Subject: Gymnast robot for our control laboratory

Hello,

Our university laboratory studies how a machine can swing itself up when its main pivot has no motor. We would like a small gymnast robot that hangs by its hands from a horizontal bar, together with its stand. It has three rigid sections (arms, torso and legs) with a powered shoulder and hip, and it turns freely about the bar. It should work up to giant circles and let go in mid-swing; we hang our own net. We need one a year at most. Our own technicians will build and repair it.

From bar to toe it may measure up to 700 mm, and it may weigh 1.5 kg ready to run. The stand has a 400 x 750 mm place on a table and may be 900 mm high; the robot may swing past the table's edge. We can't fix the stand down, so no foot may lift during a giant circle. Two people carry everything, so 25 kg in all.

The shoulder must fold 100 degrees both ways, and the hip 100 forward and 90 back. Both must reach 100 forward together. Each should reach 450 degrees per second unloaded. We need to read the angles at bar, shoulder and hip.

The hands must hold 150 N between them, and stay shut if the supply fails. On command both must open within 40 ms. One person should be able to hang the robot back on the bar without tools or power.

No cable may run to the stand. Our charger takes 9.6 V packs of any chemistry, and a charge should last 20 minutes of swinging. We also need a stop that works from outside the swing: it must cut both joints and keep the hands shut, and the limbs should sink, not drop. The room is dry and stays below 30 °C.

Kind regards,
Robotics laboratory

---

**What a giant circle asks**

I start at the bar. A straight, even body that falls from a handstand pulls on its hands with four times its weight at the bottom. I expect 1.2 kg, so that is 4 x 1.2 x 9.81 = 47 N; at the permitted 1.5 kg it is 59 N. The 150 N in the brief therefore rules the hands, at 75 N each.

I make the arms 192 mm, the torso 176 mm and the legs 256 mm between axes and to the toe, 624 mm in all. With a 25 mm rail at the stand's foot and 100 mm of air, the bar sits 749 mm above the base. A 700 mm robot would be allowed, but it lifts the bar by another 76 mm and tips the stand harder.

The stand may not be fixed down, so its own weight must hold it. If the whole 59 N pulled sideways at the bar, 767 mm above the table, it would tip with 45 N m. A 360 x 660 x 6 mm steel base and 25 x 3 mm square tube weigh about 20 kg. Their centre lies 0.27 m inside the rear feet, which gives 20 x 9.81 x 0.27 = 53 N m. A 500 mm base would give only about 33 N m. Side braces and rear legs stiffen the two posts.

The bar is 5 mm hardened shafting, 148 mm between its brackets. With 75 N at each hand it sees 4.3 N m, or about 350 MPa, which hardened steel takes. It stays fixed, and the hands turn on ball bearings that remain on it.

**Hands that hold without power**

An electromagnet that holds the hands shut would drop the robot when the battery fails. I want the reverse: a spring shuts the hands, and power only opens them.

Each hand is an aluminium fork, open upward, with a steel claw that closes over the bar. The fork bears on one 11 mm bearing and the claw on another beside it, so a side load on the fork does not brake the claw as it rolls off. The claw's face is an arc about its own pivot, 24 mm below the bar. The load then passes through the pivot and neither opens nor jams it. The claw's back is 4.7 mm wide and 2 mm thick, and 75 N acting 8.2 mm off its middle gives about 90 MPa. One shaft joins both claws. It turns in two small bearings rated 140 N static, against 75 N; I estimate that the blow of the claws snapping shut comes close to that rating; it must be worked out, and larger bearings fitted if it goes over.

A solenoid pulls the claws open through a link with a 4.5 mm stroke. Warm and on a sagging battery it gives 5 N; I estimate that the claws need 4.2 N to start under 150 N. That margin is thin, and a nearly empty pack gives less: the pull must be worked out for that too, and a stronger solenoid taken if it falls short. At 200 mm/s the stroke takes about 23 ms, not counting the coil's current rise and the start from rest. The link's web is bowed so that it springs when the plunger lands. A 25 degree ramp on each claw lets the bearing push it aside, so the robot snaps on by hand.

**Two drives in one torso**

A motor on the joint's own axis would be simplest, but a 22 mm gearmotor is 57 mm long and only 48 mm lies between the limb plates. The torso has 60 mm, so both motors lie across it, each driving its joint through two spur stages. This also keeps their mass off the legs.

Each stage is 60 to 15 teeth at module 0.8. With the motor's 6.6:1 head that makes 6.6 x 16 = 105.6:1, and 9,000 rpm becomes 511 degrees per second at the joint. The motor gives 0.0102 N m per ampere; at 83% efficiency the joint gets 0.89 N m per ampere. That is 1.3 N m at the lasting 1.5 A, and 2.6 N m at the shoulder's 2.9 A limit.

Holding torso and legs straight out takes about 9.81 x (0.59 x 0.088 + 0.35 x 0.30) = 1.5 N m. The shoulder can do that in a swing, but not for minutes. The hip needs about 0.4 N m for the legs and is limited to 1.3 N m.

At 2.6 N m the teeth carry 2.6 / 0.024 = 108 N. Pinions and joint wheels are C45 and need hardening, which isn't in the model yet. A 2 mm spring pin, 11 mm from the axis, takes each joint wheel's torque into the limb plate. The countershaft's bearings reach their static rating at about 5.5 N m at the joint. Hose bumpers on the torso's cross rods end the fold, but they are no brake: I estimate 15 N m if a joint runs into them at full speed, enough to bend the countershaft. Even a stop 15 degrees before the end may reach 6.5 N m, above the bearings' rating, so the controller must slow down early. If it hangs, the shaft still bends: thicker, softer bumpers or a slipping hub must be designed before release.

The 108 N can also crush a finger, so no mesh of the two drives is left open. A printed nylon cover, held by two screws, closes over each drive's outer gears and stands 2.5 mm further out than the wheel's hub. It is wider than the torso plate, so a slot of up to 5.4 mm stays open on each side, toward the limbs. No finger reaches the mesh through it, but a fingertip can touch the wheel's rim; a strip to close the slot has yet to be added. The joint wheel turns with its limb and can't be boxed in. There a 2.5 mm plate on the torso's rods wraps round the pinion and fills the wedge on both sides of the mesh, 0.6 mm from the teeth. Without it, a finger could pass the 9 mm gap between the shoulder's wheel and the rear rod. Covers, guard plates and screws add about 23 g. The bar encoder's small gears stay open, as they must part on release. A spring of only 1.3 N holds them together, but the pinion backs away by no more than 1.7 mm, so they can still nip a fingertip; a guard beside their mesh is still to be drawn.

**Supply, leads and the stop**

Two boards fill the space between the motors, so the 9.6 V, 700 mAh LiFePO4 pack goes in the thigh. The drives' peak and the solenoid together draw 8.4 A; through 0.16 ohm the supply drops by 1.3 V, to 8.3 V.

The stop is a button on the hand transmitter. It drops two relays without asking the processor, and each relay lays 1 ohm across its motor, so that the motor brakes the limb. The claws stay shut. The main switch on the foot cuts everything but the charging plug, which has a fuse of its own.

A 64-tooth gear on the bar turns an encoder on the arms through an 18-tooth pinion, and the two part freely on release. Hollow-shaft potentiometers read shoulder and hip. The leads cross each joint as one bundle, tied on both sides with 50 mm free, enough for the range and too little to reach a gear. Slit grommets let leads in with their plugs on.

**Building one, and getting back in**

For one machine I avoid anything that needs a mould or die of its own. Limb, torso and guard plates are 2.5 mm 6061, laser-cut, with the bearing and joint holes finished afterwards. Trays are folded from 1 mm 5052. Forks are milled, rods and collars turned, gears hobbed, gear covers printed. The stand is sawn tube, welded and painted; the bracket holes are tapped after welding so that the bar lies level. Motors, bearings, solenoid, sensors, pack and plugs are bought.

The arms and legs are built first. They stand with the countershafts in the left torso plate, whose rods already carry the guard plates, and the right plate closes over them. The motors then enter from the back, their shafts passing through slots, and, with their gear covers and pinions off, leave the same way with the torso closed. The outer gears and their covers, boards and leads follow. The bar is threaded once through the shut hands, its collars are set, and it stays on the stand. Two screws free the battery cover.

**Against the brief**

- Bar to toe: met, 624 mm. Robot's mass: 1.2 kg estimated with the gear covers, to be weighed.
- Stand: met, 360 x 660 x 788 mm. All together: 21.2 kg estimated, to be weighed.
- No foot lifts: 53 against 45 N m by calculation; to be tested.
- Folds: met, shoulder 120 degrees both ways, hip 120 forward and 100 back. With both at 100 forward the legs' middle line passes 108 mm from the bar. With the hip at 120 and the shoulder at 100 they would touch the bar's gear, so the controller must bar such pairs.
- Speed: 511 degrees per second by calculation; to be tested.
- Three angles: met, each has its own sensor. The bar's encoder only counts pulses, so it is zeroed with the robot hanging still.
- Hands: 150 N by calculation, to be proof-loaded. Shut without power: met, by the spring. Opening: 23 ms estimated for the stroke alone, so 40 ms isn't shown until current rise and start are added; to be tested, above all under full load.
- Hanging up without tools or power: provided for by the ramps; the push is to be tested.
- No cable to the stand, 9.6 V: met.
- Running time: 0.7 Ah / 1.5 A = 28 minutes, to be tested.
- Stop: cuts both drives and leaves the claws shut by its circuit, but needs a hand transmitter to match the receiver, which is ordered separately; how gently the limbs sink is to be tested. The shoulder's 1.5 N m needs 1.4 of the 3.3 A that brake at full speed, so it sinks at up to 1.4 / 3.3 x 511 = 217 degrees per second before friction; the laboratory must say if that will do, or the 1 ohm must come down.
- Dry room below 30 °C: bare steel and greased gears suit it; the driver board's heat is to be tested.
- One a year, built by the laboratory: met for assembly and repair. No piece that we make needs a mould or die of its own, but laser cutting, hobbing and hardening may have to go to a shop.

The covers and guard plates keep fingers from the drives' meshes, but not from the encoder's gears, the folding limbs or the stand. The right gear cover passes its post with 12 mm to spare, so hands stay out of the circle until the stop is pressed and the robot hangs still: the stop brakes shoulder and hip, but not the swing about the bar.



design.py (build123d, millimetres) builds the pieces and their assembly, and ends with product, the parts list, where each made piece names the folder of its shop programs. Its other words: bodies: what moves as one, the first standing still; joins: how the copies of a body hold; joints: a tree, each at 0 in the pose drawn; stops: copies that meet at the end of a range; loops: pins that close a linkage; couples: gears, screws, belts and cables; springs: their two ends; cables: drawn only; order: each copy with the way it comes from, and how far; show: about six seconds of the product at work; carries: the load of its use; yearly: how many are made in a year; spec: the ratings, loads, sizes and flows of such a product; drives: what moves each axis. Part 1 of 3:

FILE: design.py
"""Three-link gymnast robot on its horizontal bar: a free bar joint, a driven shoulder and hip, and hands that let go."""
import math

from build123d import *


# Stand
BASE_W, BASE_T, BASE_BACK, BASE_CORNER = 360, 6, 368, 3
BASE_D = 660  # long enough that a giant circle lifts no foot
BASE_EDGE = 0.5  # breaks the cut edge above and below, where hands lift the stand
PAD_X, PAD_INSET = 150, 40
PAD_HOLE, PAD_SINK = 9, 18  # for ISO 10642 M8
PAD_D, PAD_H = 40, 12  # the rubber feet that the four screws hold
VENT = 4  # lets the air out of each welded tube
TUBE, TUBE_R = 25, 2
TUBE_WALL = 3  # one diameter of thread for the brackets' screws
POST_X, POST_FACE, POST_H = 78, 10, 770
CAP_T, CAP_EDGE = 4, 1.5
BRACE_FOOT, BRACE_LEAN = 177, 6.5
STUB_H, REAR_FOOT, REAR_LEAN = 676, 246, 13
BAR_D, BAR_H, BAR_LEFT, BAR_L = 5, 749, -91, 187
BRACKET_W, BRACKET_H, BRACKET_D, BRACKET_PITCH = 8, 25, 16.5, 17
BRACKET_SINK_D, BRACKET_SINK = 6, 3.5

DECK = PAD_H + BASE_T
BASE_Y = BASE_BACK - BASE_D / 2
BAR_Z = DECK + BAR_H
POST_Y = POST_FACE + TUBE / 2
POST_L = POST_H - CAP_T
RAIL_L = 2 * POST_X - TUBE
BRACE_X = BRACE_FOOT - TUBE / 2 / math.cos(math.radians(BRACE_LEAN))
BRACE_APEX = (BRACE_X - POST_X - TUBE / 2) / math.sin(math.radians(BRACE_LEAN))  # along the brace, where its axis meets the post
BRACE_L = round(BRACE_APEX + (TUBE / 2 - TUBE_WALL) / math.tan(math.radians(BRACE_LEAN)) + 2)
REAR_Y = REAR_FOOT + TUBE / 2 / math.cos(math.radians(REAR_LEAN))
STUB_Z = DECK + STUB_H - TUBE / 2
REAR_L = (STUB_Z - DECK) / math.cos(math.radians(REAR_LEAN))
STUB_L = REAR_Y - REAR_L * math.sin(math.radians(REAR_LEAN)) - POST_FACE - TUBE
KNEE_MITRE = (90 - REAR_LEAN) / 2
PADS = [(s * PAD_X, y) for y in (BASE_BACK - PAD_INSET, BASE_BACK - BASE_D + PAD_INSET) for s in (-1, 1)]
VENTS = [(s * x, y) for x, y in ((POST_X, POST_Y), (BRACE_X, POST_Y), (POST_X, REAR_Y)) for s in (-1, 1)]

# Links; x is measured from the robot's middle plane
SHIFT = 5  # where the collars set the robot along the bar
ARM_L, TORSO_L, LEG_L = 192, 176, 256
PLATE_T, LIMB_OUT, TORSO_OUT = 2.5, 26.5, 32.5
ARM_W, TORSO_W, LEG_W, LIMB_BOSS = 22, 40, 28, 30
ARM_TOP, ARM_CORNER, TOE_CORNER = -17, 5, 1.5
LIMB_IN, TORSO_IN = LIMB_OUT - PLATE_T, TORSO_OUT - PLATE_T
SHOULDER_Z = BAR_Z - ARM_L
HIP_Z = SHOULDER_Z - TORSO_L
CHEST_Z = SHOULDER_Z - TORSO_L / 2
SHOULDER_RANGE, HIP_RANGE = (-120, 120), (-120, 100)

# Threads and fits
PITCH = {2: 0.4, 2.5: 0.45, 3: 0.5}
CLEAR = {2: 2.2, 2.5: 2.7, 3: 3.4}
SCREW, SMALL_SCREW, SET_SCREW = 2.5, 2, 2.5
EDGE = 0.3  # lead-in chamfer
SLIDE, RUN, PRESS = 0.01, 0.04, 0.02  # off or on the shaft
BOND = 0.02  # a bearing seat's room for retaining compound
END_PLAY, JOINT_PLAY = 0.05, 0.15  # set by a collar or clip; left by the turned lengths on each side
ROD_D, ROD_THREAD, ROD_DRILL = 4.5, 7.5, 9
WIRE_HOLE, GROMMET = 4, (2.2, 6, 1)  # the grommet's bore, flange and its thickness
WIRE_SLOT = 2.5  # opens each grommet's hole to an edge, so that a lead goes in with its plug on
CLIP, SMALL_CLIP = (4, 9, 0.7), (2.3, 6, 0.6)  # DIN 6799: groove, outside, thickness
CLIP_GROOVE, CLIP_END = SMALL_CLIP[2] + END_PLAY, 1  # the small clip's groove, and the pin's length beyond it
CLINCH = (4.2, 0.9, 6.3, 1.5)  # M2.5 clinch nut: shank and its length, body and its height

# Hands; (y, z) from the bar
# The fork bears on one bearing and the claw on another beside it, so that no side load brakes the claw as it rolls off
HAND_BEARING = (5, 11, 4, 12.6, 0.8)  # MF115ZZ: bore, outside, width, flange and its thickness
CLAW_BEARING, SHIM_T = (5, 11, 3), 0.5  # 618/5, and the shim between the two inner rings
FORK_OUT, FORK_T, FORK_WEB, FORK_PLAY = 23, 6.5, 3.5, 0.25
FORK_IN = FORK_OUT - FORK_T
FORK_W, FORK_TOP, FORK_HEEL, FORK_LEAD, FORK_BLEND = 21, 9.5, -56, 2, 20
FORK_NOSE = [(-10.5, -12), (-19, -26), (-19, -52), (-11, -70), (-8.5, -70), (-5.5, -56)]
FORK_SLOT, FORK_STEP, FORK_ROOM, FORK_PAD = 11.1, -3.5, 5.2, -57
FORK_SEAT = 0.4  # the hand goes on so much further than it hangs, which lets the claw shut freely
FORK_RAMP, FORK_RAMP_ANGLE, FORK_RAMP_FROM = 1.2, 30, 2.5  # leads the prongs in between the bearings' flanges; the rear prong stays 2.3 thick, and meets its ring on 1.5 at least
FORK_RAMP_TO = FORK_RAMP_FROM + FORK_RAMP / math.tan(math.radians(FORK_RAMP_ANGLE))
FORK_POCKET, FORK_FLOOR = 12.6, 2  # keeps the fork off the claw's bearing
KEY_AT, KEY_L = (-3.5, -11.5), 12  # this pin meets the bar gear if the robot is offered back to front
HAND_RODS = [(-7.5, -33), (-7.5, -53)]
SPACER_D = 6
COLLAR_D, COLLAR_L, COLLAR_NOSE, NOSE_L = 10, 5, 6.5, 0.5
CLAW_DROP, CLAW_T, CLAW_GAP = 24, 2, 0.2
CLAW_BOSS, CLAW_TAIL, CLAW_TAIL_D = 9, 12, 7
CLAW_TIP, CLAW_THROAT, CLAW_BACK, CLAW_TOP = -4.5, 5.8, 10.5, 35
CLAW_TIP_T, CLAW_TIP_R, CLAW_RAMP = 1.2, 0.5, 25
CLAW_STOP, CLAW_NECK, CLAW_WAIST = 15, 19, 8
CLAW_R = CLAW_DROP + CLAW_BEARING[1] / 2
CLAW_OUT = FORK_OUT - FORK_WEB - CLAW_GAP
CLAW_IN = CLAW_OUT - CLAW_T
CLAW_SHAFT, CLAW_SQUARE = 5, 3.5  # the squares keep both claws in line
SQUARE_PLAY = 0.06  # off the shaft's squares; retaining compound fills it, so that the left claw does not lag
SHAFT_SQUARE = CLAW_SQUARE - SQUARE_PLAY
PIVOT_BEARING = (3, 8, 3, 9.2, 0.6)  # MF83ZZ, 140 N static: the claws' shaft carries the robot, and must turn freely under it
PIVOT_SHIM_D, PIVOT_SHIM_T, PIVOT_PLAY, PIVOT_LEAD = 4.2, 0.3, 0.1, 0.2
CLAW_JOURNAL = PIVOT_BEARING[0]
PIVOT_IN = CLAW_OUT + PIVOT_SHIM_T + PIVOT_PLAY
PIVOT_FLOOR = FORK_OUT - PIVOT_IN - PIVOT_BEARING[4]  # the fork's thickness under the bearing's flange
# The claw sensor's head stands in a bore through the fork, with emitter and detector one above the other, along the claw's edge
SENSOR_AT, SENSOR_HEAD, SENSOR_BORE, SENSOR_GAP = (0.8, -11.5), 4, 4.1, 0.8  # it goes from shut to open between 1 and 6.5 degrees, and the claw holds to 7.8
SENSOR = (5, 7, 1.5)  # its carrier, which bears on the fork and sets the gap
LINK_L, LINK_W, LINK_T = 31.5, 5.5, 1.5
LINK_BOW, LINK_WEB, LINK_BLEND = 5, 2, 2  # the web springs when the plunger lands on its pole or the claws on their stop, and spares the link's pin and the pivot bearings the blow
LINK_PIN, PIN_D = 3, 2
SOLENOID_W, SOLENOID_D, SOLENOID_L, SOLENOID_WALL, SOLENOID_TOP = 16, 16, 34, 1.6, -70
SOLENOID_SCREWS = (-80, -95)
SOLENOID_X = LIMB_IN - SOLENOID_W / 2
PLUNGER_D, PLUNGER_IN, STROKE = 6, 15, 4.5
POLE_D, POLE_TIP, POLE_ANGLE = 5.8, 1.6, 60  # the cone in which plunger and pole meet
POLE_L = (POLE_D - POLE_TIP) / 2 / math.tan(math.radians(POLE_ANGLE / 2))
SOLENOID_PULL = 5  # N at the full gap, with the coil 40 K warm on 8.3 V; the claws start with 3.3 N in a giant circle, and with 4.2 N under the rated 150 N
SPRING_WIRE, SPRING_D, SPRING_COILS, SPRING_L, SPRING_FREE = 0.5, 7.5, 6, 11.5, 21  # 2.5 N shut and 3.7 N open: it keeps plunger and claws home up to 17 g, and the rated load is 13 g
PIN_Z = -CLAW_DROP - math.sqrt(LINK_L**2 - CLAW_TAIL**2)
OPEN_REACH = STROKE - PIN_Z - CLAW_DROP  # from the claws' pivot to the plunger's pin, when open
CLAW_SWING = math.degrees(math.asin((CLAW_TAIL**2 + OPEN_REACH**2 - LINK_L**2) / (2 * CLAW_TAIL * OPEN_REACH)))
LINK_LEAN = math.degrees(math.asin(CLAW_TAIL / LINK_L))
BOX_T, BOX_FRONT, BOX_TOP, BOX_H, BOX_ROOF, BOX_FLOOR, BOX_EAR = 1, -18, -27, 20, 11, 7, 7
GYRO = (24, 14, 7)
FINE_MODULE, BAR_TEETH, ENCODER_TEETH = 0.5, 64, 18
BAR_GEAR_X, BAR_GEAR_T, BAR_GEAR_HUB = 10.5, 2.5, 5
ENCODER_ANGLE, ENCODER_D, ENCODER_L, ENCODER_X, ENCODER_SHAFT = -37, 12, 10, 5.5, 2
ENCODER_PINION_T, ENCODER_HUB_D, ENCODER_HUB = 3, 7, 3.5
COLLAR_TURN, BAR_GEAR_TURN = 180, ENCODER_ANGLE + 180  # where the set screws point
# The encoder's bracket swings on the upper post, so that the pinion gives way when it lands tooth on tooth; a spring holds it against the lower post, which sets the mesh
ENCODER_POSTS, ENCODER_PLATE_T, ENCODER_PLATE_W, ENCODER_HEEL = [(6, -35), (6, -50)], 2, 10, -56
STUD_D, STUD_SEAT, STUD_JOURNAL, STOP_HOLE, ENCODER_HOLE = 5, 4, 3, 4, 5.1  # the posts and the bracket's holes
STOP_PLAY = STOP_HOLE - STUD_JOURNAL + RUN
ENCODER_STOP = (ENCODER_POSTS[1][0] + STOP_PLAY / 2, ENCODER_POSTS[1][1])
ENCODER_SWING = math.degrees(STOP_PLAY / (ENCODER_POSTS[0][1] - ENCODER_POSTS[1][1]))
MESH_SPRING_WIRE, MESH_SPRING_D, MESH_SPRING_COILS, MESH_SPRING_FREE = 0.4, 4.5, 5, 9  # 1.3 N at the pinion
MESH_SPRING_AT, MESH_SPRING_SEAT = (HAND_RODS[1][0] + ROD_D / 2, HAND_RODS[1][1]), ENCODER_POSTS[1][0] - ENCODER_PLATE_W / 2
MESH_SPRING_L, TONGUE_W, TONGUE_L = MESH_SPRING_SEAT - MESH_SPRING_AT[0], 2.5, 4.5
ENCODER_REACH = FINE_MODULE * (BAR_TEETH + ENCODER_TEETH) / 2
ENCODER_AT = (ENCODER_REACH * math.cos(math.radians(ENCODER_ANGLE)), ENCODER_REACH * math.sin(math.radians(ENCODER_ANGLE)))
BUSHING, BUSHING_PITCH, BUSHING_HOLE, NUT_T = 5, 0.5, 5.2, 2  # M5 x 0.5 on encoder and button
TAB_T, TAB_Y, TAB_TOP, TAB_H, TAB_REACH, TAB_FOOT, BUTTON_REACH = 1.5, 7.5, -62, 15, 18, -100, 12

# Shoulder and hip; (y, z) from the joint, with the torso toward -z and the wheels toward -x
MODULE, WHEEL_TEETH, PINION_TEETH, TOOTH_SHIFT, BACKLASH = 0.8, 60, 15, 0.3, 0.03
CENTRES = MODULE * (WHEEL_TEETH + PINION_TEETH) / 2
STAGE = WHEEL_TEETH / PINION_TEETH
WHEEL_T, PINION_T, PINION_HUB_D, PINION_HUB = 4, 5, 9, 4.6
JOINT_BEARING = (6, 10, 3, 11.2, 0.6)  # MF106ZZ
COUNTER_BEARING = (4, 10, 4, 11.6, 0.8)  # MF104ZZ, 270 N static, which is 5.5 N m at the joint
SHAFT_D, COUNTER_D = JOINT_BEARING[0], COUNTER_BEARING[0]
BEARING_IN = TORSO_IN - JOINT_BEARING[4]
BEARING_OUT = BEARING_IN + JOINT_BEARING[2]
COUNTER_IN = TORSO_IN - COUNTER_BEARING[4]
COUNTER_OUT = COUNTER_IN + COUNTER_BEARING[2]
HUB_D, HUB_L, SPIGOT_D, HUB_NOSE, COUNTER_NOSE = 12, 6, 9, 7, 5.2
HUB_REACH = BEARING_IN - JOINT_PLAY - LIMB_IN
LIMB_ROD_Y = 10
WHEEL_PIN = 11  # toward the limb; the pin takes the wheel's torque into the plate
SHAFT_LEFT, SHAFT_RIGHT, FLAT_DEPTH, FLAT_L = -34.5, 37.5, 0.5, 5
SHAFT_BELLY, BELLY_FROM, BELLY_TO = 7.5, WHEEL_T + HUB_L - LIMB_IN, LIMB_IN - HUB_L / 2 - 0.5  # the shaft stops on the wheel's hub
SET_X, SET_TURN = -LIMB_IN + WHEEL_T + HUB_L / 2, 45  # the set screw points between a rod and the limb
COUNTER_WHEEL_X, COUNTER_HUB_D, COUNTER_HUB, COUNTER_BOSS = 35, 10, 7, 8
COUNTER_LEFT, COUNTER_RIGHT = -COUNTER_WHEEL_X - WHEEL_T - COUNTER_HUB, COUNTER_OUT + EDGE
ROLL_PIN = 1.5  # ISO 8752
COUNTER_PINION_X = -LIMB_IN - (PINION_T - WHEEL_T) / 2
ROLL_PIN_X = COUNTER_PINION_X + PINION_T + PINION_HUB / 2
COUNTER_SET_X, COUNTER_SET, COUNTER_FLATS = -COUNTER_WHEEL_X - WHEEL_T - COUNTER_HUB / 2, 3, (0, 90)  # two M3 set screws on flats hold the wheel
COUNTER_TURN = 6  # puts a gap of the pinion on a tooth of the joint wheel
SHAFT_COLLAR_D, SHAFT_COLLAR_L, SHAFT_COLLAR_TURN = 9, 4.5, 220  # the set screws point past the torso's rods
MOTOR_LEAN, MOTOR_PINION_TURN = 12, 186
MOTOR_SLOT, MOTOR_TURN = 4.5, 37  # a motor leaves to the back, its shaft through the slot between its two screws
MOTOR_AT = (CENTRES * math.sin(math.radians(MOTOR_LEAN)), -CENTRES - CENTRES * math.cos(math.radians(MOTOR_LEAN)))
MOTOR_D, GEARHEAD_L, MOTOR_L, MOTOR_CAP, MOTOR_PILOT, MOTOR_PCD, MOTOR_SHAFT, MOTOR_SHAFT_L = 22, 19, 33, 4, 10, 17, 4, 14
MOTOR_BOSS_D, MOTOR_BOSS = 6, 1.2
MOTOR_SCREWS = [(MOTOR_AT[0] + s * MOTOR_PCD / 2 * math.cos(math.radians(MOTOR_TURN)), MOTOR_AT[1] + s * MOTOR_PCD / 2 * math.sin(math.radians(MOTOR_TURN))) for s in (-1, 1)]
MOTOR_PINION_X = COUNTER_WHEEL_X - (PINION_T - WHEEL_T) / 2
WHEEL_TIP, PINION_TIP = MODULE * (WHEEL_TEETH / 2 + 1 - TOOTH_SHIFT), MODULE * (PINION_TEETH / 2 + 1 + TOOTH_SHIFT)
# The teeth carry up to 108 N: a cover closes over each drive's outer gears, and a plate on the torso's rods fills the wedges beside the inner mesh
GEAR_COVER_T, GEAR_COVER_GAP, GEAR_COVER_EAR, GEAR_COVER_EAR_W = 1.5, 0.8, 2.5, 8
GEAR_COVER_SCREWS = [(13, 1), (-11, -60)]
GEAR_COVER_ROOM = -COUNTER_LEFT - TORSO_OUT + 1
GEAR_COVER_RELIEF = (12, 5, 3)  # round the joint shaft's end and the motor screws' heads, and its depth
NIP_GAP, NIP_R, NIP_EYE = 0.6, 10.5, 8
GEARHEAD, MOTOR_RPM = 6.6, 9000
POT_D, POT_T, POT_PITCH, POT_EAR, POT_SHAFT = 11, 3, 16, 1, 4
POT_SCREWS = [(s * POT_PITCH / 2 * math.cos(math.radians(SET_TURN)), s * POT_PITCH / 2 * math.sin(math.radians(SET_TURN))) for s in (-1, 1)]  # the straight joint lies in the middle of the track
POT_WIRE = (10, -43)

# Torso; (y, z) from its middle
TORSO_RODS = [(-14, 61), (16, 56), (-15.5, -58), (14, -61)]
BUMPER_D, BUMPER_BORE, BUMPER_L = 6, 4, 7  # clear polyurethane hose on the rods' ends; the limbs' plates land on it, 2 degrees or more past their ranges
TIE_W, TIE_T, TIE_SPAN, TIE_R, TIE_HEAD = 1.8, 0.8, 8.8, 2.3, 3  # a cable tie, drawn tight at a slant round a rod and the leads that cross it
SHOULDER_BUNDLE, HIP_BUNDLE = 3, 1.8  # how thick the leads lie under it
SHOULDER_TIES = [(15.5, -LIMB_ROD_Y, 0), (-5, TORSO_RODS[0][0], TORSO_RODS[0][1] - TORSO_L / 2)]  # (x, y, z) from the joint: on the limb's front rod, and on the torso's
HIP_TIES = [(-2, -LIMB_ROD_Y, 0), (-9, TORSO_RODS[2][0], TORSO_RODS[2][1] + TORSO_L / 2)]
BOARD_RAIL, BOARD_RAIL_Y, BOARD_RAIL_Z, BOARD_RAIL_X = 6, -3, 12, (8, 20)
RAIL_THREAD, RAIL_DRILL, RAIL_SINK = 5, 6.5, 5.6
BOARD_W, BOARD_T, BOARD_CORNER, BOARD_HOLE, STANDOFF_D, STANDOFF_L = 56, 1.6, 2, 2.7, 5, 3
DRIVER_H, DRIVER_Z, CONTROLLER_H = 48, 6, 32
DRIVER_Y = BOARD_RAIL_Y - BOARD_RAIL / 2 - STANDOFF_L
CONTROLLER_Y = BOARD_RAIL_Y + BOARD_RAIL / 2 + STANDOFF_L
DRIVER_HOLES = [(s * x, z - DRIVER_Z) for x, z in zip(BOARD_RAIL_X, (-BOARD_RAIL_Z, BOARD_RAIL_Z)) for s in (-1, 1)]
CONTROLLER_HOLES = [(s * x, z) for x, z in zip(BOARD_RAIL_X, (BOARD_RAIL_Z, -BOARD_RAIL_Z)) for s in (-1, 1)]
POWER_SOCKETS = {"shoulder": (-23.3, 13, 0), "hip": (18, -14, 180)}  # on the board: x, y, turn
BATTERY_SOCKET = (-22, -14, 180)  # three ways to the motors' two; the header has no middle pin and the plug's middle way is blocked, so the battery fits no motor's socket
SOLENOID_SOCKET, LINK_SOCKET, BUTTON_SOCKET = (-13.1, 18, 0), (0.8, 18, 0), (6.5, 13.1, 90)
SIGNAL_SOCKETS = {  # x, y, ways; each sensor has a plug of its own
    "link": (-19.5, 11.5, 8), "radio": (0, 12, 3), "gyro": (15, 12, 3), "bar": (23, 12, 4), "claw": (16, 6.5, 3),
    "shoulder motor": (-15.8, 0, 4), "shoulder angle": (-23.7, 0, 3), "hip motor": (15.8, -2, 4), "hip angle": (23.7, -2, 3)}
VH_PITCH, PH_PITCH, ZH_PITCH, VH_HOLE = 3.96, 2, 1.5, 1.7  # JST
BATTERY_MINUS_X, BATTERY_PLUS_X = (BATTERY_SOCKET[0] + s * VH_PITCH for s in (-1, 1))  # pins 1 and 3 of the battery's socket
VH_REACH, VH_H, PH_REACH, PH_H, ZH_REACH, ZH_H, ZH_UP = 15, 8.5, 8.5, 4.8, 7.5, 3.7, 6
RECEIVER, RECEIVER_AT = (20, 15, 8), (18.5, 18)
STRAP_W, STRAP_T, STRAP_Z = 26, 0.6, 3.5

# Legs; (y, z) from the hip
PANEL_T, THIGH_TOP, THIGH_H, THIGH_DEPTH, THIGH_TAB = 1, -31, 69, 27, 19
THIGH_BARS = [(0, -37), (0, -94)]  # their end screws
THIGH_BAR_H, THIGH_BAR_FRONT, THIGH_BAR_BACK = 6, -3, 12  # they hold the pack's ends and the cover
THIGH_Z = THIGH_TOP - THIGH_H / 2
THIGH_SCREWS = [(0, THIGH_Z), (-8, -92)]  # into clinch nuts
THIGH_WIRES = (16, 8)  # across, and back from the front
THIGH_TAB_H = 63  # leaves the leads a way past the tabs' ends
LEAD_SLOT, LEAD_SLOT_AT = 4, (-6, -25)  # the supply lead crosses the leg plate here, where the torso's rods cannot pinch it
COVER_GAP = 0.4
PACK, PACK_R, PACK_X, PAD = (30, 21.5, 50), 1, -3.5, (28, 44, 5)  # three pouch cells, which squeeze the pad by 1.5
PACK_PLUG, PACK_PLUG_AT = (10.2, 21, 5.2), (5, -68.5)  # XT30, on the pack's side right behind the cover; it comes out with the pack
FUSE, FUSE_AT = (11, 13, 9), (6, -47.5)  # the main fuse, on the pack's side ahead of its plug, with the blade toward the cover
CHARGE_FUSE = (7.4, 10, 3)  # soldered to the plus pin of the harness's half of the plug
PACK_SIDE = PACK_X + PACK[0] / 2
PLUG_X, (PLUG_TOP, PLUG_FOOT) = PACK_SIDE + PACK_PLUG[2] / 2, (PACK_PLUG_AT[1] + s * PACK_PLUG[1] / 2 for s in (1, -1))
CHARGE_FUSE_AT = (PACK_PLUG_AT[0] - (PACK_PLUG[0] + CHARGE_FUSE[0]) / 2, PLUG_FOOT + CHARGE_FUSE[1] / 2)
FOOT_Z, FOOT_H, FOOT_DEPTH, FOOT_SOLE, FOOT_TAB = -229, 26, 25, 8, 20
FOOT_RODS = [(-8.5, FOOT_Z + 8), (-8.5, FOOT_Z - 8)]
MESH_HOLE, MESH_PITCH, MESH_ROW = 4, 8, 6.9
SWITCH_Y, SWITCH_BUSHING, SWITCH_PITCH, SWITCH_HOLE, SWITCH_BUSH_L = -1.5, 6, 0.75, 6.2, 7  # M6 x 0.75
TERMINAL_AT, TERMINAL = (-4, -210.5), (9, 8, 11)
CHARGE_AT, CHARGE_WIRE = (9, -106), (8.5, -85)  # the charging plug

UP = (Align.CENTER, Align.CENTER, Align.MIN)


def drum(d, z0, z1, mode=Mode.ADD):
    """A round step on the z axis."""
    with Locations((0, 0, z0)):
        Cylinder(d / 2, z1 - z0, align=UP, mode=mode)


def rims(builder, *circles):
    """The round edges on the z axis, each given as (diameter, height)."""
    return [e for e in builder.edges().filter_by(GeomType.CIRCLE) for d, z in circles if abs(2 * e.radius - d) < 1e-3 and (e.arc_center - Vector(0, 0, z)).length < 1e-3]


def hole(at, along, d, depth):
    with Locations(Plane(at, z_dir=along)):
        Cylinder(d / 2, depth, align=UP, mode=Mode.SUBTRACT)


def tapped(at, along, d, thread, drilled):
    """A blind tapped hole, with its core hole and drill point."""
    core = d - PITCH[d]
    hole(at, along, d, thread)
    hole(at, along, core, drilled)
    with Locations(Plane(at, z_dir=along).offset(drilled)):
        Cone(core / 2, 0, core / 2 / math.tan(math.radians(59)), align=UP, mode=Mode.SUBTRACT)


def circles(*groups):
    """A sketch of holes, each group given as (diameter, places)."""
    with BuildSketch() as sketch:
        for d, places in groups:
            with Locations(*places):
                Circle(d / 2)
    return sketch.sketch


def open_slot(width, length, way):
    """Takes a round-ended slot out of the sketch, from the present place toward way (degrees from +x)."""
    with Locations(Rotation(0, 0, way) * Pos(length / 2, 0)):
        SlotCenterToCenter(length, width, mode=Mode.SUBTRACT)


def teeth(module, count, shift=0.0):
    """A 20 degree involute spur gear's outline, with a tooth on +x."""
    pressure = math.radians(20)
    pitch = module * count / 2
    base, tip, root = pitch * math.cos(pressure), pitch + module * (1 + shift), pitch - module * (1.25 - shift)
    involute = lambda a: math.tan(a) - a
    half = lambda r: (math.pi / 2 + 2 * shift * math.tan(pressure) - BACKLASH / module) / count + involute(pressure) - involute(math.acos(min(base / r, 1)))
    point = lambda r, a: (r * math.cos(a), r * math.sin(a))
    radii = [root + (tip - root) * k / 5 for k in range(6)]
    step = 2 * math.pi / count
    with BuildLine() as tooth:
        Spline([point(r, -half(r)) for r in radii])
        RadiusArc(point(tip, -half(tip)), point(tip, half(tip)), -tip)
        Spline([point(r, half(r)) for r in reversed(radii)])
        RadiusArc(point(root, half(root)), point(root, step - half(root)), -root)
    return Face(Wire([e.rotate(Axis.Z, k * 360 / count) for k in range(count) for e in tooth.edges()]))


def tube_section():
    with BuildSketch() as sketch:
        RectangleRounded(TUBE, TUBE, TUBE_R)
        Rectangle(TUBE - 2 * TUBE_WALL, TUBE - 2 * TUBE_WALL, mode=Mode.SUBTRACT)
    return sketch.sketch


def mitre(z, angle, keep):
    """Saws a tube off at z; the cut rises toward +x by the angle."""
    split(bisect_by=Plane((0, 0, z), z_dir=(-math.sin(math.radians(angle)), 0, math.cos(math.radians(angle)))), keep=keep)


def flange_plane(way, reach):
    """The outside of a flange that stands at reach toward way (degrees from +x): x along the bend, y up from the base's underside."""
    c, s = math.cos(math.radians(way)), math.sin(math.radians(way))
    return Plane((reach * c, reach * s, 0), x_dir=(-s, c, 0), z_dir=(c, s, 0))


def fold(way, reach, t, start, end, outline):
    """Folds a flange up from the base, with an inside radius of one thickness; reach is its outer face."""
    outer = flange_plane(way, reach)
    with BuildSketch(Plane(outer.origin + outer.x_dir * end, x_dir=outer.z_dir, z_dir=-outer.x_dir)) as bend:
        with Locations((-2 * t, 2 * t)):
            Circle(2 * t)
            Circle(t, mode=Mode.SUBTRACT)
            Rectangle(2 * t, 2 * t, align=(Align.MIN, Align.MAX), mode=Mode.INTERSECT)
    extrude(bend.sketch, end - start, dir=-outer.x_dir)
    extrude(outer * outline, t, dir=-outer.z_dir)


def lip(width, height, t, corner=1):
    """The flat of a flange, from the end of its bend to its rounded edge."""
    with BuildSketch() as sketch:
        with Locations((0, 2 * t)):
            Rectangle(width, height - 2 * t, align=(Align.CENTER, Align.MIN))
        fillet(sketch.vertices().group_by(Axis.Y)[-1], corner)
    return sketch.sketch


def tray_base(w, h, t):
    """The flat base of a tray, w by h over its flanges."""
    Box(w - 4 * t, h - 4 * t, t, align=UP)


# ---------------------------------------------------------------- stand


def make_base():
    with BuildPart() as base:
        with BuildSketch():
            with Locations((0, BASE_Y)):
                RectangleRounded(BASE_W, BASE_D, BASE_CORNER)
        extrude(amount=BASE_T)
        chamfer(base.edges().filter_by(Plane.XY), BASE_EDGE)
        extrude(circles((VENT + 2, VENTS)), BASE_T, mode=Mode.SUBTRACT)
        with Locations(*[(x, y, BASE_T) for x, y in PADS]):
            CounterSinkHole(PAD_HOLE / 2, PAD_SINK / 2, counter_sink_angle=90)
    return base.part


def make_post():
    with BuildPart() as post:
        extrude(tube_section(), POST_L)
        for s in (-1, 1):
            hole((0, -TUBE / 2, BAR_H + s * BRACKET_PITCH / 2), (0, 1, 0), 3, TUBE_WALL)  # M3
    return post.part


def make_post_cap():
    with BuildPart() as cap:
        with BuildSketch():
            RectangleRounded(TUBE, TUBE, TUBE_R)
        extrude(amount=CAP_T)
        chamfer(cap.edges().group_by(Axis.Z)[-1], CAP_EDGE)
    return cap.part


def make_brace():
    with BuildPart() as brace:
        extrude(Pos(0, 0, -TUBE) * tube_section(), BRACE_L + TUBE)
        mitre(0, -BRACE_LEAN, Keep.TOP)
        mitre(BRACE_APEX, 90 - BRACE_LEAN, Keep.BOTTOM)  # the scarf that lies on the post
    return brace.part


def make_stub():
    with BuildPart() as stub:
        extrude(tube_section(), STUB_L + TUBE)
        mitre(STUB_L, KNEE_MITRE, Keep.BOTTOM)
    return stub.part


def make_rear_leg():
    with BuildPart() as leg:
        extrude(Pos(0, 0, -TUBE) * tube_section(), REAR_L + 2 * TUBE)
        mitre(0, -REAR_LEAN, Keep.TOP)
        mitre(REAR_L, KNEE_MITRE, Keep.BOTTOM)
    return leg.part


def make_bottom_rail():
    with BuildPart() as rail:
        extrude(tube_section(), RAIL_L)
        hole((TUBE / 2, 0, RAIL_L / 2), (-1, 0, 0), VENT, TUBE_WALL)
    return rail.part


def make_bar_bracket():
    with BuildPart() as bracket:
        Box(BRACKET_H, BRACKET_W, BRACKET_D, align=UP)
        with Locations((0, 0, BRACKET_D)), GridLocations(BRACKET_PITCH, 0, 2, 1):
            CounterBoreHole(CLEAR[3] / 2, BRACKET_SINK_D / 2, BRACKET_SINK)
        hole((0, -BRACKET_W / 2, POST_FACE), (0, 1, 0), BAR_D, BRACKET_W)
        hole((0, 0, BRACKET_D), (0, 0, -1), 3, BRACKET_D - POST_FACE)  # M3
    return bracket.part


def make_bar():
    with BuildPart() as bar:
        drum(BAR_D - SLIDE, 0, BAR_L)  # hardened shafting, ground to h6 as sold
        chamfer(bar.edges().filter_by(GeomType.CIRCLE), 0.5)
    return bar.part


def collar(bore, d, length, nose):
    """A set collar whose nose touches only a bearing's inner ring."""
    with BuildPart() as ring:
        drum(nose, 0, NOSE_L)
        drum(d, NOSE_L, length)
        drum(bore, 0, length, Mode.SUBTRACT)
        chamfer(rims(ring, (d, NOSE_L), (d, length), (bore, length)), EDGE)
        hole((0, 0, (length + NOSE_L) / 2), (1, 0, 0), SET_SCREW, d)
    return ring.part


def make_bar_collar():
    return collar(BAR_D, COLLAR_D, COLLAR_L, COLLAR_NOSE)


HAND_BEARING_OUT = FORK_OUT + FORK_PLAY + HAND_BEARING[4]
CLAW_BEARING_OUT = HAND_BEARING_OUT - HAND_BEARING[2] - SHIM_T
CLAW_BEARING_IN = CLAW_BEARING_OUT - CLAW_BEARING[2]


def make_bar_gear():
    with BuildPart() as gear:
        extrude(teeth(FINE_MODULE, BAR_TEETH), BAR_GEAR_T)
        drum(COLLAR_D, -BAR_GEAR_HUB, 0)
        drum(COLLAR_NOSE, BAR_GEAR_T, CLAW_BEARING_IN - BAR_GEAR_X)
        drum(BAR_D, -BAR_GEAR_HUB, CLAW_BEARING_IN - BAR_GEAR_X, Mode.SUBTRACT)
        chamfer(rims(gear, (COLLAR_D, -BAR_GEAR_HUB), (BAR_D, -BAR_GEAR_HUB)), EDGE)
        hole((0, 0, -BAR_GEAR_HUB / 2), (1, 0, 0), SET_SCREW, COLLAR_D)
    return gear.part


# ---------------------------------------------------------------- hands and arms


def fork_outline():
    with BuildSketch() as sketch:
        half, slot = FORK_W / 2, FORK_SLOT / 2
        Polygon((half, FORK_HEEL), (half, FORK_TOP), (-half, FORK_TOP), *FORK_NOSE, align=None)
        fillet([v for v in sketch.vertices() if v.Y > 0 or v.Y < FORK_HEEL], 1)
        fillet([v for v in sketch.vertices() if FORK_HEEL + 0.1 < v.Y < 0], FORK_BLEND)
        fillet([v for v in sketch.vertices() if abs(v.Y - FORK_HEEL) < 0.01], 4)
        with Locations((0, -FORK_SEAT)):
            Circle(slot, mode=Mode.SUBTRACT)
        Polygon((slot, -FORK_SEAT), (slot, FORK_TOP - 2 * FORK_LEAD), (slot + FORK_LEAD, FORK_TOP), (-slot - FORK_LEAD, FORK_TOP), (-slot, FORK_TOP - 2 * FORK_LEAD), (-slot, -FORK_SEAT), align=None, mode=Mode.SUBTRACT)
    return sketch.sketch


def fork_relief():
    """The room in which the claw swings; its upright wall stops the claw when shut."""
    with BuildSketch() as sketch:
        Polygon((0, FORK_W), (0, -CLAW_DROP), (FORK_STEP, -CLAW_DROP), (FORK_STEP, FORK_PAD), (-FORK_W, FORK_PAD), (-FORK_W, FORK_PAD - FORK_W), (FORK_W, FORK_PAD - FORK_W), (FORK_W, FORK_W), align=None)
        with Locations((0, -CLAW_DROP)):
            Circle(FORK_ROOM)
    return sketch.sketch


def fork(*more_holes):
    with BuildPart() as hand:
        extrude(fork_outline(), FORK_T, dir=(0, 0, 1))
        extrude(Pos(0, 0, FORK_WEB) * fork_relief(), FORK_T, dir=(0, 0, 1), mode=Mode.SUBTRACT)
        hole((0, -FORK_SEAT / 2, FORK_FLOOR), (0, 0, 1), FORK_POCKET, FORK_T)
        with BuildSketch(Plane.YZ) as ramp:
            Polygon((FORK_RAMP_FROM, 0), (FORK_TOP, 0), (FORK_TOP, FORK_RAMP), (FORK_RAMP_TO, FORK_RAMP), align=None)
        extrude(ramp.sketch, FORK_W, both=True, mode=Mode.SUBTRACT)
        hole((0, -CLAW_DROP, PIVOT_FLOOR), (0, 0, 1), 2 * FORK_ROOM, FORK_T)
        extrude(circles((PIVOT_BEARING[1] + BOND, [(0, -CLAW_DROP)]), (CLEAR[SCREW], HAND_RODS), *more_holes), FORK_T, mode=Mode.SUBTRACT)
        chamfer([e for e in hand.edges().filter_by(GeomType.CIRCLE) if e.radius < FORK_ROOM - EDGE and (e.arc_center - Vector(0, -CLAW_DROP, PIVOT_FLOOR)).length < 1e-3], PIVOT_LEAD)
    return hand.part


def make_left_fork():
    return fork((STUD_SEAT, ENCODER_POSTS), (PIN_D, [KEY_AT]))


def make_right_fork():
    with BuildPart() as hand:
        add(mirror(fork((SENSOR_BORE, [SENSOR_AT])), Plane.YZ, mode=Mode.PRIVATE))
    return hand.part


def claw_outline(stock=0.0):
    """The hook's face is an arc about the pivot, so the load neither opens nor jams it; on the ramp above, the bearing pushes the claw aside, so the hands snap on without power."""
    ramp_foot = math.sqrt(CLAW_R**2 - CLAW_TIP**2) + CLAW_TIP_T
    ramp_head = CLAW_TIP + (CLAW_TOP - ramp_foot) / math.tan(math.radians(CLAW_RAMP))
    with BuildSketch() as sketch:
        Polygon((0, 0), (0, -CLAW_TAIL_D / 2), (CLAW_TAIL, -CLAW_TAIL_D / 2), (CLAW_TAIL, CLAW_TAIL_D / 2), (CLAW_BACK, CLAW_WAIST), (CLAW_BACK, CLAW_TOP), (ramp_head, CLAW_TOP), (CLAW_TIP, ramp_foot),
                (CLAW_TIP, CLAW_NECK), (CLAW_THROAT, CLAW_NECK), (0, CLAW_STOP), align=None)
        with BuildSketch(mode=Mode.SUBTRACT):
            Circle(CLAW_R - stock)
            with Locations((CLAW_THROAT, CLAW_NECK)):
                Rectangle(CLAW_TOP, CLAW_TOP, align=(Align.MAX, Align.MIN), mode=Mode.INTERSECT)
        Circle(CLAW_BOSS / 2)
        with Locations((CLAW_TAIL, 0)):
            Circle(CLAW_TAIL_D / 2)
        fillet([v for v in sketch.vertices() if v.Y > CLAW_TOP - 0.1], 4)
        fillet([v for v in sketch.vertices() if v.X < CLAW_TIP + 0.01 and v.Y > CLAW_DROP], CLAW_TIP_R)
        fillet([v for v in sketch.vertices() if abs(v.X - CLAW_THROAT) < 0.01 and CLAW_DROP < v.Y < CLAW_R], 1.5)
    return sketch.sketch


def make_claw():
    with BuildPart() as claw:
        extrude(claw_outline(), CLAW_T, dir=(0, 0, 1))
        Box(CLAW_SQUARE, CLAW_SQUARE, CLAW_T, align=UP, mode=Mode.SUBTRACT)
        hole((CLAW_TAIL, 0, 0), (0, 0, 1), PIN_D, CLAW_T)
    return claw.part


def make_claw_shaft():
    with BuildPart() as shaft:
        drum(CLAW_JOURNAL - SLIDE, -FORK_OUT, FORK_OUT)
        Box(SHAFT_SQUARE, SHAFT_SQUARE, 2 * CLAW_OUT)
        drum(CLAW_SHAFT, -CLAW_IN, CLAW_IN)
        chamfer(rims(shaft, *[(CLAW_JOURNAL - SLIDE, s * FORK_OUT) for s in (-1, 1)]), 0.2)
    return shaft.part


def sleeve(bore, d, length, edge=0.2):
    with BuildPart() as ring:
        drum(d, 0, length)
        drum(bore, 0, length, Mode.SUBTRACT)
        chamfer(rims(ring, (d, length)), edge)
    return ring.part


def make_hand_spacer():
    return sleeve(CLEAR[SCREW], SPACER_D, LIMB_IN - FORK_OUT)


def make_link():
    with BuildPart() as link:
        with BuildSketch() as outline:
            with BuildLine(mode=Mode.PRIVATE) as bow:
                ThreePointArc((0, 0), (LINK_L / 2, -LINK_BOW), (LINK_L, 0))
            SlotArc(bow.edge(), LINK_WEB)
            with Locations((0, 0), (LINK_L, 0)):
                Circle(LINK_W / 2)
            fillet([v for v in outline.vertices() if v.Y < -0.1], LINK_BLEND)
        extrude(amount=LINK_T)
        extrude(circles((PIN_D + 0.1, [(0, 0)]), (LINK_PIN, [(LINK_L, 0)])), LINK_T, mode=Mode.SUBTRACT)
    return link.part


def clipped_journal(builder, d, z0, z1):
    """A running journal from z0 to z1, and beyond it the groove for a small clip."""
    end = z1 + CLIP_GROOVE + CLIP_END
    drum(d - RUN, z0, z1)
    drum(SMALL_CLIP[0], z1, z1 + CLIP_GROOVE)
    drum(d - RUN, z1 + CLIP_GROOVE, end)
    chamfer(rims(builder, (d - RUN, end)), EDGE)


LINK_PIN_L = CLAW_IN - SOLENOID_X + LINK_T / 2 + 0.2


def make_link_pin():
    with BuildPart() as pin:
        drum(PIN_D + PRESS, -CLAW_T, 0)
        clipped_journal(pin, LINK_PIN, 0, LINK_PIN_L)
        chamfer(rims(pin, (PIN_D + PRESS, -CLAW_T)), 0.2)
    return pin.part


def coil_spring(d, wire, length):
    with BuildPart() as spring:
        drum(d, 0, length)
        drum(d - 2 * wire, 0, length, Mode.SUBTRACT)
    return spring.part


def make_claw_spring():
    return coil_spring(SPRING_D, SPRING_WIRE, SPRING_L)


def make_encoder_spring():
    return coil_spring(MESH_SPRING_D, MESH_SPRING_WIRE, MESH_SPRING_L)


BOX_Z = BOX_TOP - BOX_H / 2


def make_hand_box():
    """The front is the base, with y down; roof, floor and two side tabs fold back."""
    t, w, h = BOX_T, 2 * FORK_IN, BOX_H
    rods = [(BOX_Z - z, y - BOX_FRONT) for y, z in HAND_RODS]
    with BuildPart() as box:
        tray_base(w, h, t)
        for way, depth in ((270, BOX_ROOF), (90, BOX_FLOOR)):
            fold(way, h / 2, t, 2 * t - w / 2, w / 2 - 2 * t, lip(w - 4 * t, depth, t))
        for way, s in ((0, 1), (180, -1)):
            places = [(s * u, v) for u, v in rods]
            with BuildSketch(mode=Mode.PRIVATE) as tab:
                add(lip(h - 4 * t, rods[0][1] + BOX_EAR / 2, t))
                with Locations(((places[0][0] + places[1][0]) / 2, places[0][1])):
                    SlotCenterToCenter(rods[1][0] - rods[0][0], BOX_EAR)
                add(circles((CLEAR[SCREW], places)), mode=Mode.SUBTRACT)
            fold(way, w / 2, t, 2 * t - h / 2, h / 2 - 2 * t, tab.sketch)
    return box.part


def make_encoder_bracket():
    y, z = ENCODER_POSTS[0]
    reach = Vector(ENCODER_AT) - Vector(y, z)
    with BuildPart() as bracket:
        with BuildSketch() as outline:
            with Locations((y, ENCODER_HEEL)):
                Rectangle(ENCODER_PLATE_W, z - ENCODER_HEEL, align=(Align.CENTER, Align.MIN))
            fillet([v for v in outline.vertices() if v.X > y and v.Y < z], 3)
            SlotCenterPoint(Vector(y, z) + reach / 2, (y, z), ENCODER_PLATE_W)
            with Locations(ENCODER_AT):
                Circle(ENCODER_D / 2)
            with Locations((MESH_SPRING_SEAT, MESH_SPRING_AT[1])):  # the tongue carries the spring
                SlotOverall(2 * TONGUE_L, TONGUE_W)
        extrude(amount=ENCODER_PLATE_T)
        extrude(circles((ENCODER_HOLE, [ENCODER_AT]), (STUD_JOURNAL, [(y, z)]), (STOP_HOLE, [ENCODER_STOP])), ENCODER_PLATE_T, mode=Mode.SUBTRACT)
    return bracket.part


STUD_L, STUD_JOURNAL_L = FORK_OUT - FORK_WEB + ENCODER_X, ENCODER_PLATE_T + END_PLAY


def make_encoder_post():
    with BuildPart() as post:
        drum(STUD_SEAT + PRESS, -FORK_WEB, 0)
        drum(STUD_D, 0, STUD_L)
        clipped_journal(post, STUD_JOURNAL, STUD_L, STUD_L + STUD_JOURNAL_L)
        chamfer(rims(post, (STUD_SEAT + PRESS, -FORK_WEB)), EDGE)
    return post.part


ENCODER_PINION_L = ENCODER_PINION_T + ENCODER_HUB
ENCODER_TURN = BAR_GEAR_TURN + 180 + 180 / ENCODER_TEETH  # a gap faces the bar gear


def make_encoder_pinion():
    with BuildPart() as pinion:
        extrude(teeth(FINE_MODULE, ENCODER_TEETH), ENCODER_PINION_T)
        drum(ENCODER_HUB_D, ENCODER_PINION_T, ENCODER_PINION_L)
        drum(ENCODER_SHAFT, 0, ENCODER_PINION_L, Mode.SUBTRACT)
        chamfer(rims(pinion, (ENCODER_HUB_D, ENCODER_PINION_L), (ENCODER_SHAFT, 0)), EDGE)
        hole((-ENCODER_HUB_D, 0, ENCODER_PINION_T + ENCODER_HUB / 2), (1, 0, 0), SMALL_SCREW, 2 * ENCODER_HUB_D)  # M2
    return pinion.part


TAB_Z = TAB_TOP - TAB_H / 2
TAB_FOOT_W = 2 * (TAB_Y - 2 * TAB_T)


def make_button_bracket():
    t = TAB_T
    with BuildPart() as bracket:
        with BuildSketch() as foot:
            with Locations((0, TAB_FOOT)):
                Rectangle(TAB_FOOT_W, TAB_TOP - TAB_FOOT, align=(Align.CENTER, Align.MIN))
            fillet([v for v in foot.vertices() if v.X < 0 or v.Y < TAB_Z], 2)
        extrude(amount=t)
        extrude(circles((CLEAR[SCREW], [(0, z) for z in SOLENOID_SCREWS])), t, mode=Mode.SUBTRACT)
        fold(0, TAB_Y, t, TAB_TOP - TAB_H, TAB_TOP, Pos(TAB_Z, 0) * (lip(TAB_H, TAB_REACH, t, 2) - circles((BUSHING_HOLE, [(0, BUTTON_REACH)]))))
    return bracket.part


def limb_plate(width, reach, corner, *holes, notch=None, grommet=None):
    """A side plate about its joint's axis; reach is its far end."""
    with BuildPart() as plate:
        with BuildSketch() as outline:
            with Locations((0, reach / 2)):
                Rectangle(width, abs(reach))
            fillet([v for v in outline.vertices() if abs(v.Y) > 1], corner)
            Circle(LIMB_BOSS / 2)
            fillet([v for v in outline.vertices() if abs(v.Y) < LIMB_BOSS / 2 and abs(abs(v.X) - width / 2) < 0.01], 6)
            if notch:
                with Locations(notch):
                    open_slot(LEAD_SLOT, width, 135)
                fillet([v for v in outline.vertices() if v.X < 0.01 - width / 2 and notch[1] < v.Y < -LIMB_BOSS / 3], 1)
            if grommet:
                with Locations(grommet):
                    Circle(WIRE_HOLE / 2, mode=Mode.SUBTRACT)
                    open_slot(WIRE_SLOT, width, 0)
                fillet([v for v in outline.vertices() if v.X > width / 2 - 0.01 and abs(v.Y - grommet[1]) < WIRE_SLOT], 1)
        extrude(amount=PLATE_T)
        extrude(circles((SPIGOT_D, [(0, 0)]), (CLEAR[SCREW], [(-LIMB_ROD_Y, 0), (LIMB_ROD_Y, 0)]), (PIN_D, [(0, math.copysign(WHEEL_PIN, reach))]), *holes), PLATE_T, mode=Mode.SUBTRACT)
        chamfer(rims(plate, (SPIGOT_D, 0), (SPIGOT_D, PLATE_T)), EDGE)
    return plate.part


def make_arm_plate():
    places = [*HAND_RODS, *[(0, z) for z in SOLENOID_SCREWS]]
    return limb_plate(ARM_W, ARM_L + ARM_TOP, ARM_CORNER, (CLEAR[SCREW], [(y, ARM_L + z) for y, z in places]))


def rod(length):
    """A cross rod, tapped M2.5 at both ends."""
    with BuildPart() as bar:
        drum(ROD_D, 0, length)
        chamfer(bar.edges().filter_by(GeomType.CIRCLE), 0.2)
        tapped((0, 0, 0), (0, 0, 1), SCREW, ROD_THREAD, ROD_DRILL)
        tapped((0, 0, length), (0, 0, -1), SCREW, ROD_THREAD, ROD_DRILL)
    return bar.part


def make_hand_rod():
    return rod(2 * (FORK_IN - BOX_T))


def make_joint_rod():
    return rod(2 * LIMB_IN - WHEEL_T)


def make_torso_rod():
    return rod(2 * TORSO_IN)


def make_leg_rod():
    return rod(2 * (LIMB_IN - PANEL_T))


# ---------------------------------------------------------------- shoulder and hip


def make_joint_wheel():
    top = WHEEL_T + HUB_L
    with BuildPart() as wheel:
        extrude(teeth(MODULE, WHEEL_TEETH, -TOOTH_SHIFT), WHEEL_T)
        drum(HUB_D, WHEEL_T, top)
        drum(SPIGOT_D - RUN, -PLATE_T, 0)  # pilots the limb's plate
        drum(HUB_NOSE, -HUB_REACH, -PLATE_T)
        drum(SHAFT_D, -HUB_REACH, top, Mode.SUBTRACT)
        chamfer(rims(wheel, (HUB_D, top), (SHAFT_D, top), (SPIGOT_D - RUN, -PLATE_T)), EDGE)
        extrude(circles((CLEAR[SCREW], [(-LIMB_ROD_Y, 0), (LIMB_ROD_Y, 0)]), (PIN_D, [(0, WHEEL_PIN)])), WHEEL_T, mode=Mode.SUBTRACT)
        hole((0, 0, WHEEL_T + HUB_L / 2), Vector(1, 0).rotate(Axis.Z, SET_TURN), SET_SCREW, HUB_D)
    return wheel.part


def make_joint_hub():
    top = HUB_L / 2
    with BuildPart() as hub:
        drum(HUB_D, 0, top)
        drum(SPIGOT_D - RUN, -PLATE_T, 0)
        drum(HUB_NOSE, -HUB_REACH, -PLATE_T)
        drum(SHAFT_D, -HUB_REACH, top, Mode.SUBTRACT)
        chamfer(rims(hub, (HUB_D, top), (SHAFT_D, top), (SPIGOT_D - RUN, -PLATE_T)), EDGE)
    return hub.part


def flat(d, z0, z1, way=90):
    """A flat on a shaft, facing way (degrees from +x)."""
    with Locations(Rotation(0, 0, way) * Pos(d / 2 - FLAT_DEPTH, 0, z0)):
        Box(d, d, z1 - z0, align=(Align.MIN, Align.CENTER, Align.MIN), mode=Mode.SUBTRACT)

def make_joint_shaft():
    with BuildPart() as shaft:
        drum(SHAFT_D - SLIDE, SHAFT_LEFT, BEARING_OUT)
        drum(SHAFT_BELLY, BELLY_FROM, BELLY_TO)
        drum(POT_SHAFT - RUN, BEARING_OUT, SHAFT_RIGHT)
        chamfer(rims(shaft, (SHAFT_D - SLIDE, SHAFT_LEFT), (SHAFT_D - SLIDE, BEARING_OUT), (POT_SHAFT - RUN, SHAFT_RIGHT)), EDGE)
        flat(SHAFT_D, SET_X - FLAT_L / 2, SET_X + FLAT_L / 2)
        flat(POT_SHAFT, BEARING_OUT + NOSE_L, SHAFT_RIGHT)
    return shaft.part


def make_countershaft():
    with BuildPart() as shaft:
        drum(COUNTER_D - SLIDE, COUNTER_LEFT, COUNTER_RIGHT)
        chamfer(shaft.edges().filter_by(GeomType.CIRCLE), EDGE)
        hole((-COUNTER_D, 0, ROLL_PIN_X), (1, 0, 0), ROLL_PIN, 2 * COUNTER_D)
        for way in COUNTER_FLATS:
            flat(COUNTER_D, COUNTER_SET_X - FLAT_L / 2, COUNTER_SET_X + FLAT_L / 2, way)
    return shaft.part


def pinion_blank():
    top = PINION_T + PINION_HUB
    with BuildPart() as pinion:
        extrude(teeth(MODULE, PINION_TEETH, TOOTH_SHIFT), PINION_T)
        drum(PINION_HUB_D, PINION_T, top)
        drum(COUNTER_D, 0, top, Mode.SUBTRACT)
        chamfer(rims(pinion, (PINION_HUB_D, top), (COUNTER_D, 0)), EDGE)
    return pinion.part


def make_counter_pinion():
    with BuildPart() as pinion:
        add(pinion_blank())
        hole((-PINION_HUB_D, 0, PINION_T + PINION_HUB / 2), (1, 0, 0), ROLL_PIN, 2 * PINION_HUB_D)
    return pinion.part


def make_motor_pinion():
    with BuildPart() as pinion:
        add(pinion_blank())
        hole((0, 0, PINION_T + PINION_HUB / 2), (1, 0, 0), SET_SCREW, PINION_HUB_D)
    return pinion.part


COUNTER_REACH = COUNTER_WHEEL_X - COUNTER_OUT  # the nose stops on the bearing's inner ring


def make_counter_wheel():
    top = WHEEL_T + COUNTER_HUB
    with BuildPart() as wheel:
        extrude(teeth(MODULE, WHEEL_TEETH, -TOOTH_SHIFT), WHEEL_T)
        drum(COUNTER_HUB_D, WHEEL_T, top)
        drum(COUNTER_BOSS, NOSE_L - COUNTER_REACH, 0)
        drum(COUNTER_NOSE, -COUNTER_REACH, NOSE_L - COUNTER_REACH)
        drum(COUNTER_D, -COUNTER_REACH, top, Mode.SUBTRACT)
        chamfer(rims(wheel, (COUNTER_HUB_D, top), (COUNTER_D, top)), EDGE)
        for way in COUNTER_FLATS:
            hole((0, 0, WHEEL_T + COUNTER_HUB / 2), Vector(1, 0).rotate(Axis.Z, -way), COUNTER_SET, COUNTER_HUB_D)
    return wheel.part


def make_shaft_collar():
    return collar(COUNTER_D, SHAFT_COLLAR_D, SHAFT_COLLAR_L, COUNTER_NOSE)


def gear_cover_outline(stock=0.0):
    """The room round the counter wheel and the motor pinion."""
    with BuildSketch() as sketch:
        with Locations((0, -CENTRES)):
            Circle(WHEEL_TIP + GEAR_COVER_GAP + stock)
        SlotCenterPoint((MOTOR_AT[0] / 2, (MOTOR_AT[1] - CENTRES) / 2), MOTOR_AT, 2 * (PINION_TIP + GEAR_COVER_GAP + stock))
    return sketch.sketch


def make_gear_cover():
    """The rim and the two ears bear on the torso plate at z = 0; the cover stands toward -z."""
    shaft_room, head_room, depth = GEAR_COVER_RELIEF
    with BuildPart() as cover:
        extrude(gear_cover_outline(GEAR_COVER_T), GEAR_COVER_ROOM + GEAR_COVER_T, dir=(0, 0, -1))
        with BuildSketch(mode=Mode.PRIVATE) as ears:
            for y, z in GEAR_COVER_SCREWS:
                SlotCenterPoint((y / 2, (z - CENTRES) / 2), (y, z), GEAR_COVER_EAR_W)
        extrude(ears.sketch, GEAR_COVER_EAR, dir=(0, 0, -1))
        extrude(gear_cover_outline(), GEAR_COVER_ROOM, dir=(0, 0, -1), mode=Mode.SUBTRACT)
        extrude(circles((shaft_room, [(0, 0)]), (head_room, MOTOR_SCREWS)), depth, dir=(0, 0, -1), mode=Mode.SUBTRACT)
        extrude(circles((CLEAR[SCREW], GEAR_COVER_SCREWS)), GEAR_COVER_EAR, dir=(0, 0, -1), mode=Mode.SUBTRACT)
    return cover.part


def nip_guard(rods):
    """A plate on two torso rods that wraps round the counter pinion, up to the joint wheel."""
    with BuildPart() as guard:
        with BuildSketch(mode=Mode.PRIVATE) as outline:
            with Locations((0, -CENTRES)):
                Circle(NIP_R)
            for y, z in rods:
                SlotCenterPoint((y / 2, (z - CENTRES) / 2), (y, z), NIP_EYE)
            Circle(WHEEL_TIP + NIP_GAP, mode=Mode.SUBTRACT)
            with Locations((0, -CENTRES)):
                Circle(PINION_TIP + NIP_GAP, mode=Mode.SUBTRACT)
        extrude(outline.sketch, PLATE_T, dir=(0, 0, 1))
        extrude(circles((ROD_D + BOND, rods)), PLATE_T, mode=Mode.SUBTRACT)
    return guard.part


def make_shoulder_guard():
    return nip_guard([(y, z - TORSO_L / 2) for y, z in TORSO_RODS[:2]])


def make_hip_guard():
    return nip_guard([(y, -z - TORSO_L / 2) for y, z in TORSO_RODS[2:]])


# ---------------------------------------------------------------- torso

RAIL_ENDS = [(BOARD_RAIL_Y, s * BOARD_RAIL_Z) for s in (1, -1)]


def torso_holes(side):
    """The holes of the left (-1) or right (1) plate, with z toward its outside: each carries one motor and the other joint's potentiometer."""
    at = lambda places, end: [(side * y, end * (TORSO_L / 2 + z)) for y, z in places]
    both = lambda places: at(places, 1) + at(places, -1)
    return {
        "joint": (JOINT_BEARING[1] + BOND, both([(0, 0)])),
        "counter": (COUNTER_BEARING[1] + BOND, both([(0, -CENTRES)])),
        "motor": (CLEAR[SMALL_SCREW], at(MOTOR_SCREWS, -side)),
        "pot": (SMALL_SCREW, at(POT_SCREWS, side)),  # M2
        "cover": (SCREW, at(GEAR_COVER_SCREWS, -side)),  # M2.5
        "wire": (WIRE_HOLE, at([POT_WIRE], side)),
        "rod": (CLEAR[SCREW], [(side * y, z) for y, z in TORSO_RODS]),
        "rail": (CLEAR[SCREW], [(side * y, z) for y, z in RAIL_ENDS]),
    }


def motor_pilot(side):
    return side * MOTOR_AT[0], -side * (TORSO_L / 2 + MOTOR_AT[1])


def torso_outline(side, stock=0.0):
    """The outline, with the motor's pilot and the slots from it and from the lead's hole to the back edge."""
    with BuildSketch() as sketch:
        SlotCenterToCenter(TORSO_L, TORSO_W, rotation=90)
        with Locations(motor_pilot(side)):
            Circle(MOTOR_PILOT / 2 - stock, mode=Mode.SUBTRACT)
            Rectangle(TORSO_W, MOTOR_SLOT, align=(Align.MIN if side > 0 else Align.MAX, Align.CENTER), mode=Mode.SUBTRACT)
        with Locations(*torso_holes(side)["wire"][1]):
            open_slot(WIRE_SLOT, TORSO_W, 90 - 90 * side)
        fillet([v for v in sketch.vertices() if abs(v.X) > TORSO_W / 2 - 0.1 and abs(v.Y) < TORSO_L / 2 - 1], 1)
    return sketch.sketch


def torso_plate(side):
    holes = torso_holes(side)
    with BuildPart() as plate:
        extrude(torso_outline(side), PLATE_T, dir=(0, 0, 1))
        extrude(circles(*holes.values()), PLATE_T, mode=Mode.SUBTRACT)
        with Locations(*[(x, y, PLATE_T) for x, y in holes["rail"][1]]):
            CounterSinkHole(CLEAR[SCREW] / 2, RAIL_SINK / 2, counter_sink_angle=90)
        seats = [holes[name][0] for name in ("joint", "counter")]
        chamfer([e for e in plate.edges().filter_by(GeomType.CIRCLE).group_by(Axis.Z)[0] if any(abs(2 * e.radius - d) < 1e-3 for d in seats)], EDGE)
    return plate.part


def make_left_torso_plate():
    return torso_plate(-1)


def make_right_torso_plate():
    return torso_plate(1)


def make_bumper():
    with BuildPart() as bumper:
        drum(BUMPER_D, 0, BUMPER_L)
        drum(BUMPER_BORE, 0, BUMPER_L, Mode.SUBTRACT)  # stretched over the rod
    return bumper.part


RAIL_HOLES = [s * x for x in BOARD_RAIL_X for s in (-1, 1)]


def make_board_rail():
    with BuildPart() as rail:
        Box(2 * TORSO_IN, BOARD_RAIL, BOARD_RAIL)
        for s in (-1, 1):
            tapped((s * TORSO_IN, 0, 0), (-s, 0, 0), SCREW, RAIL_THREAD, RAIL_DRILL)
        for x in RAIL_HOLES:
            hole((x, -BOARD_RAIL / 2, 0), (0, 1, 0), SCREW, BOARD_RAIL)  # M2.5
    return rail.part
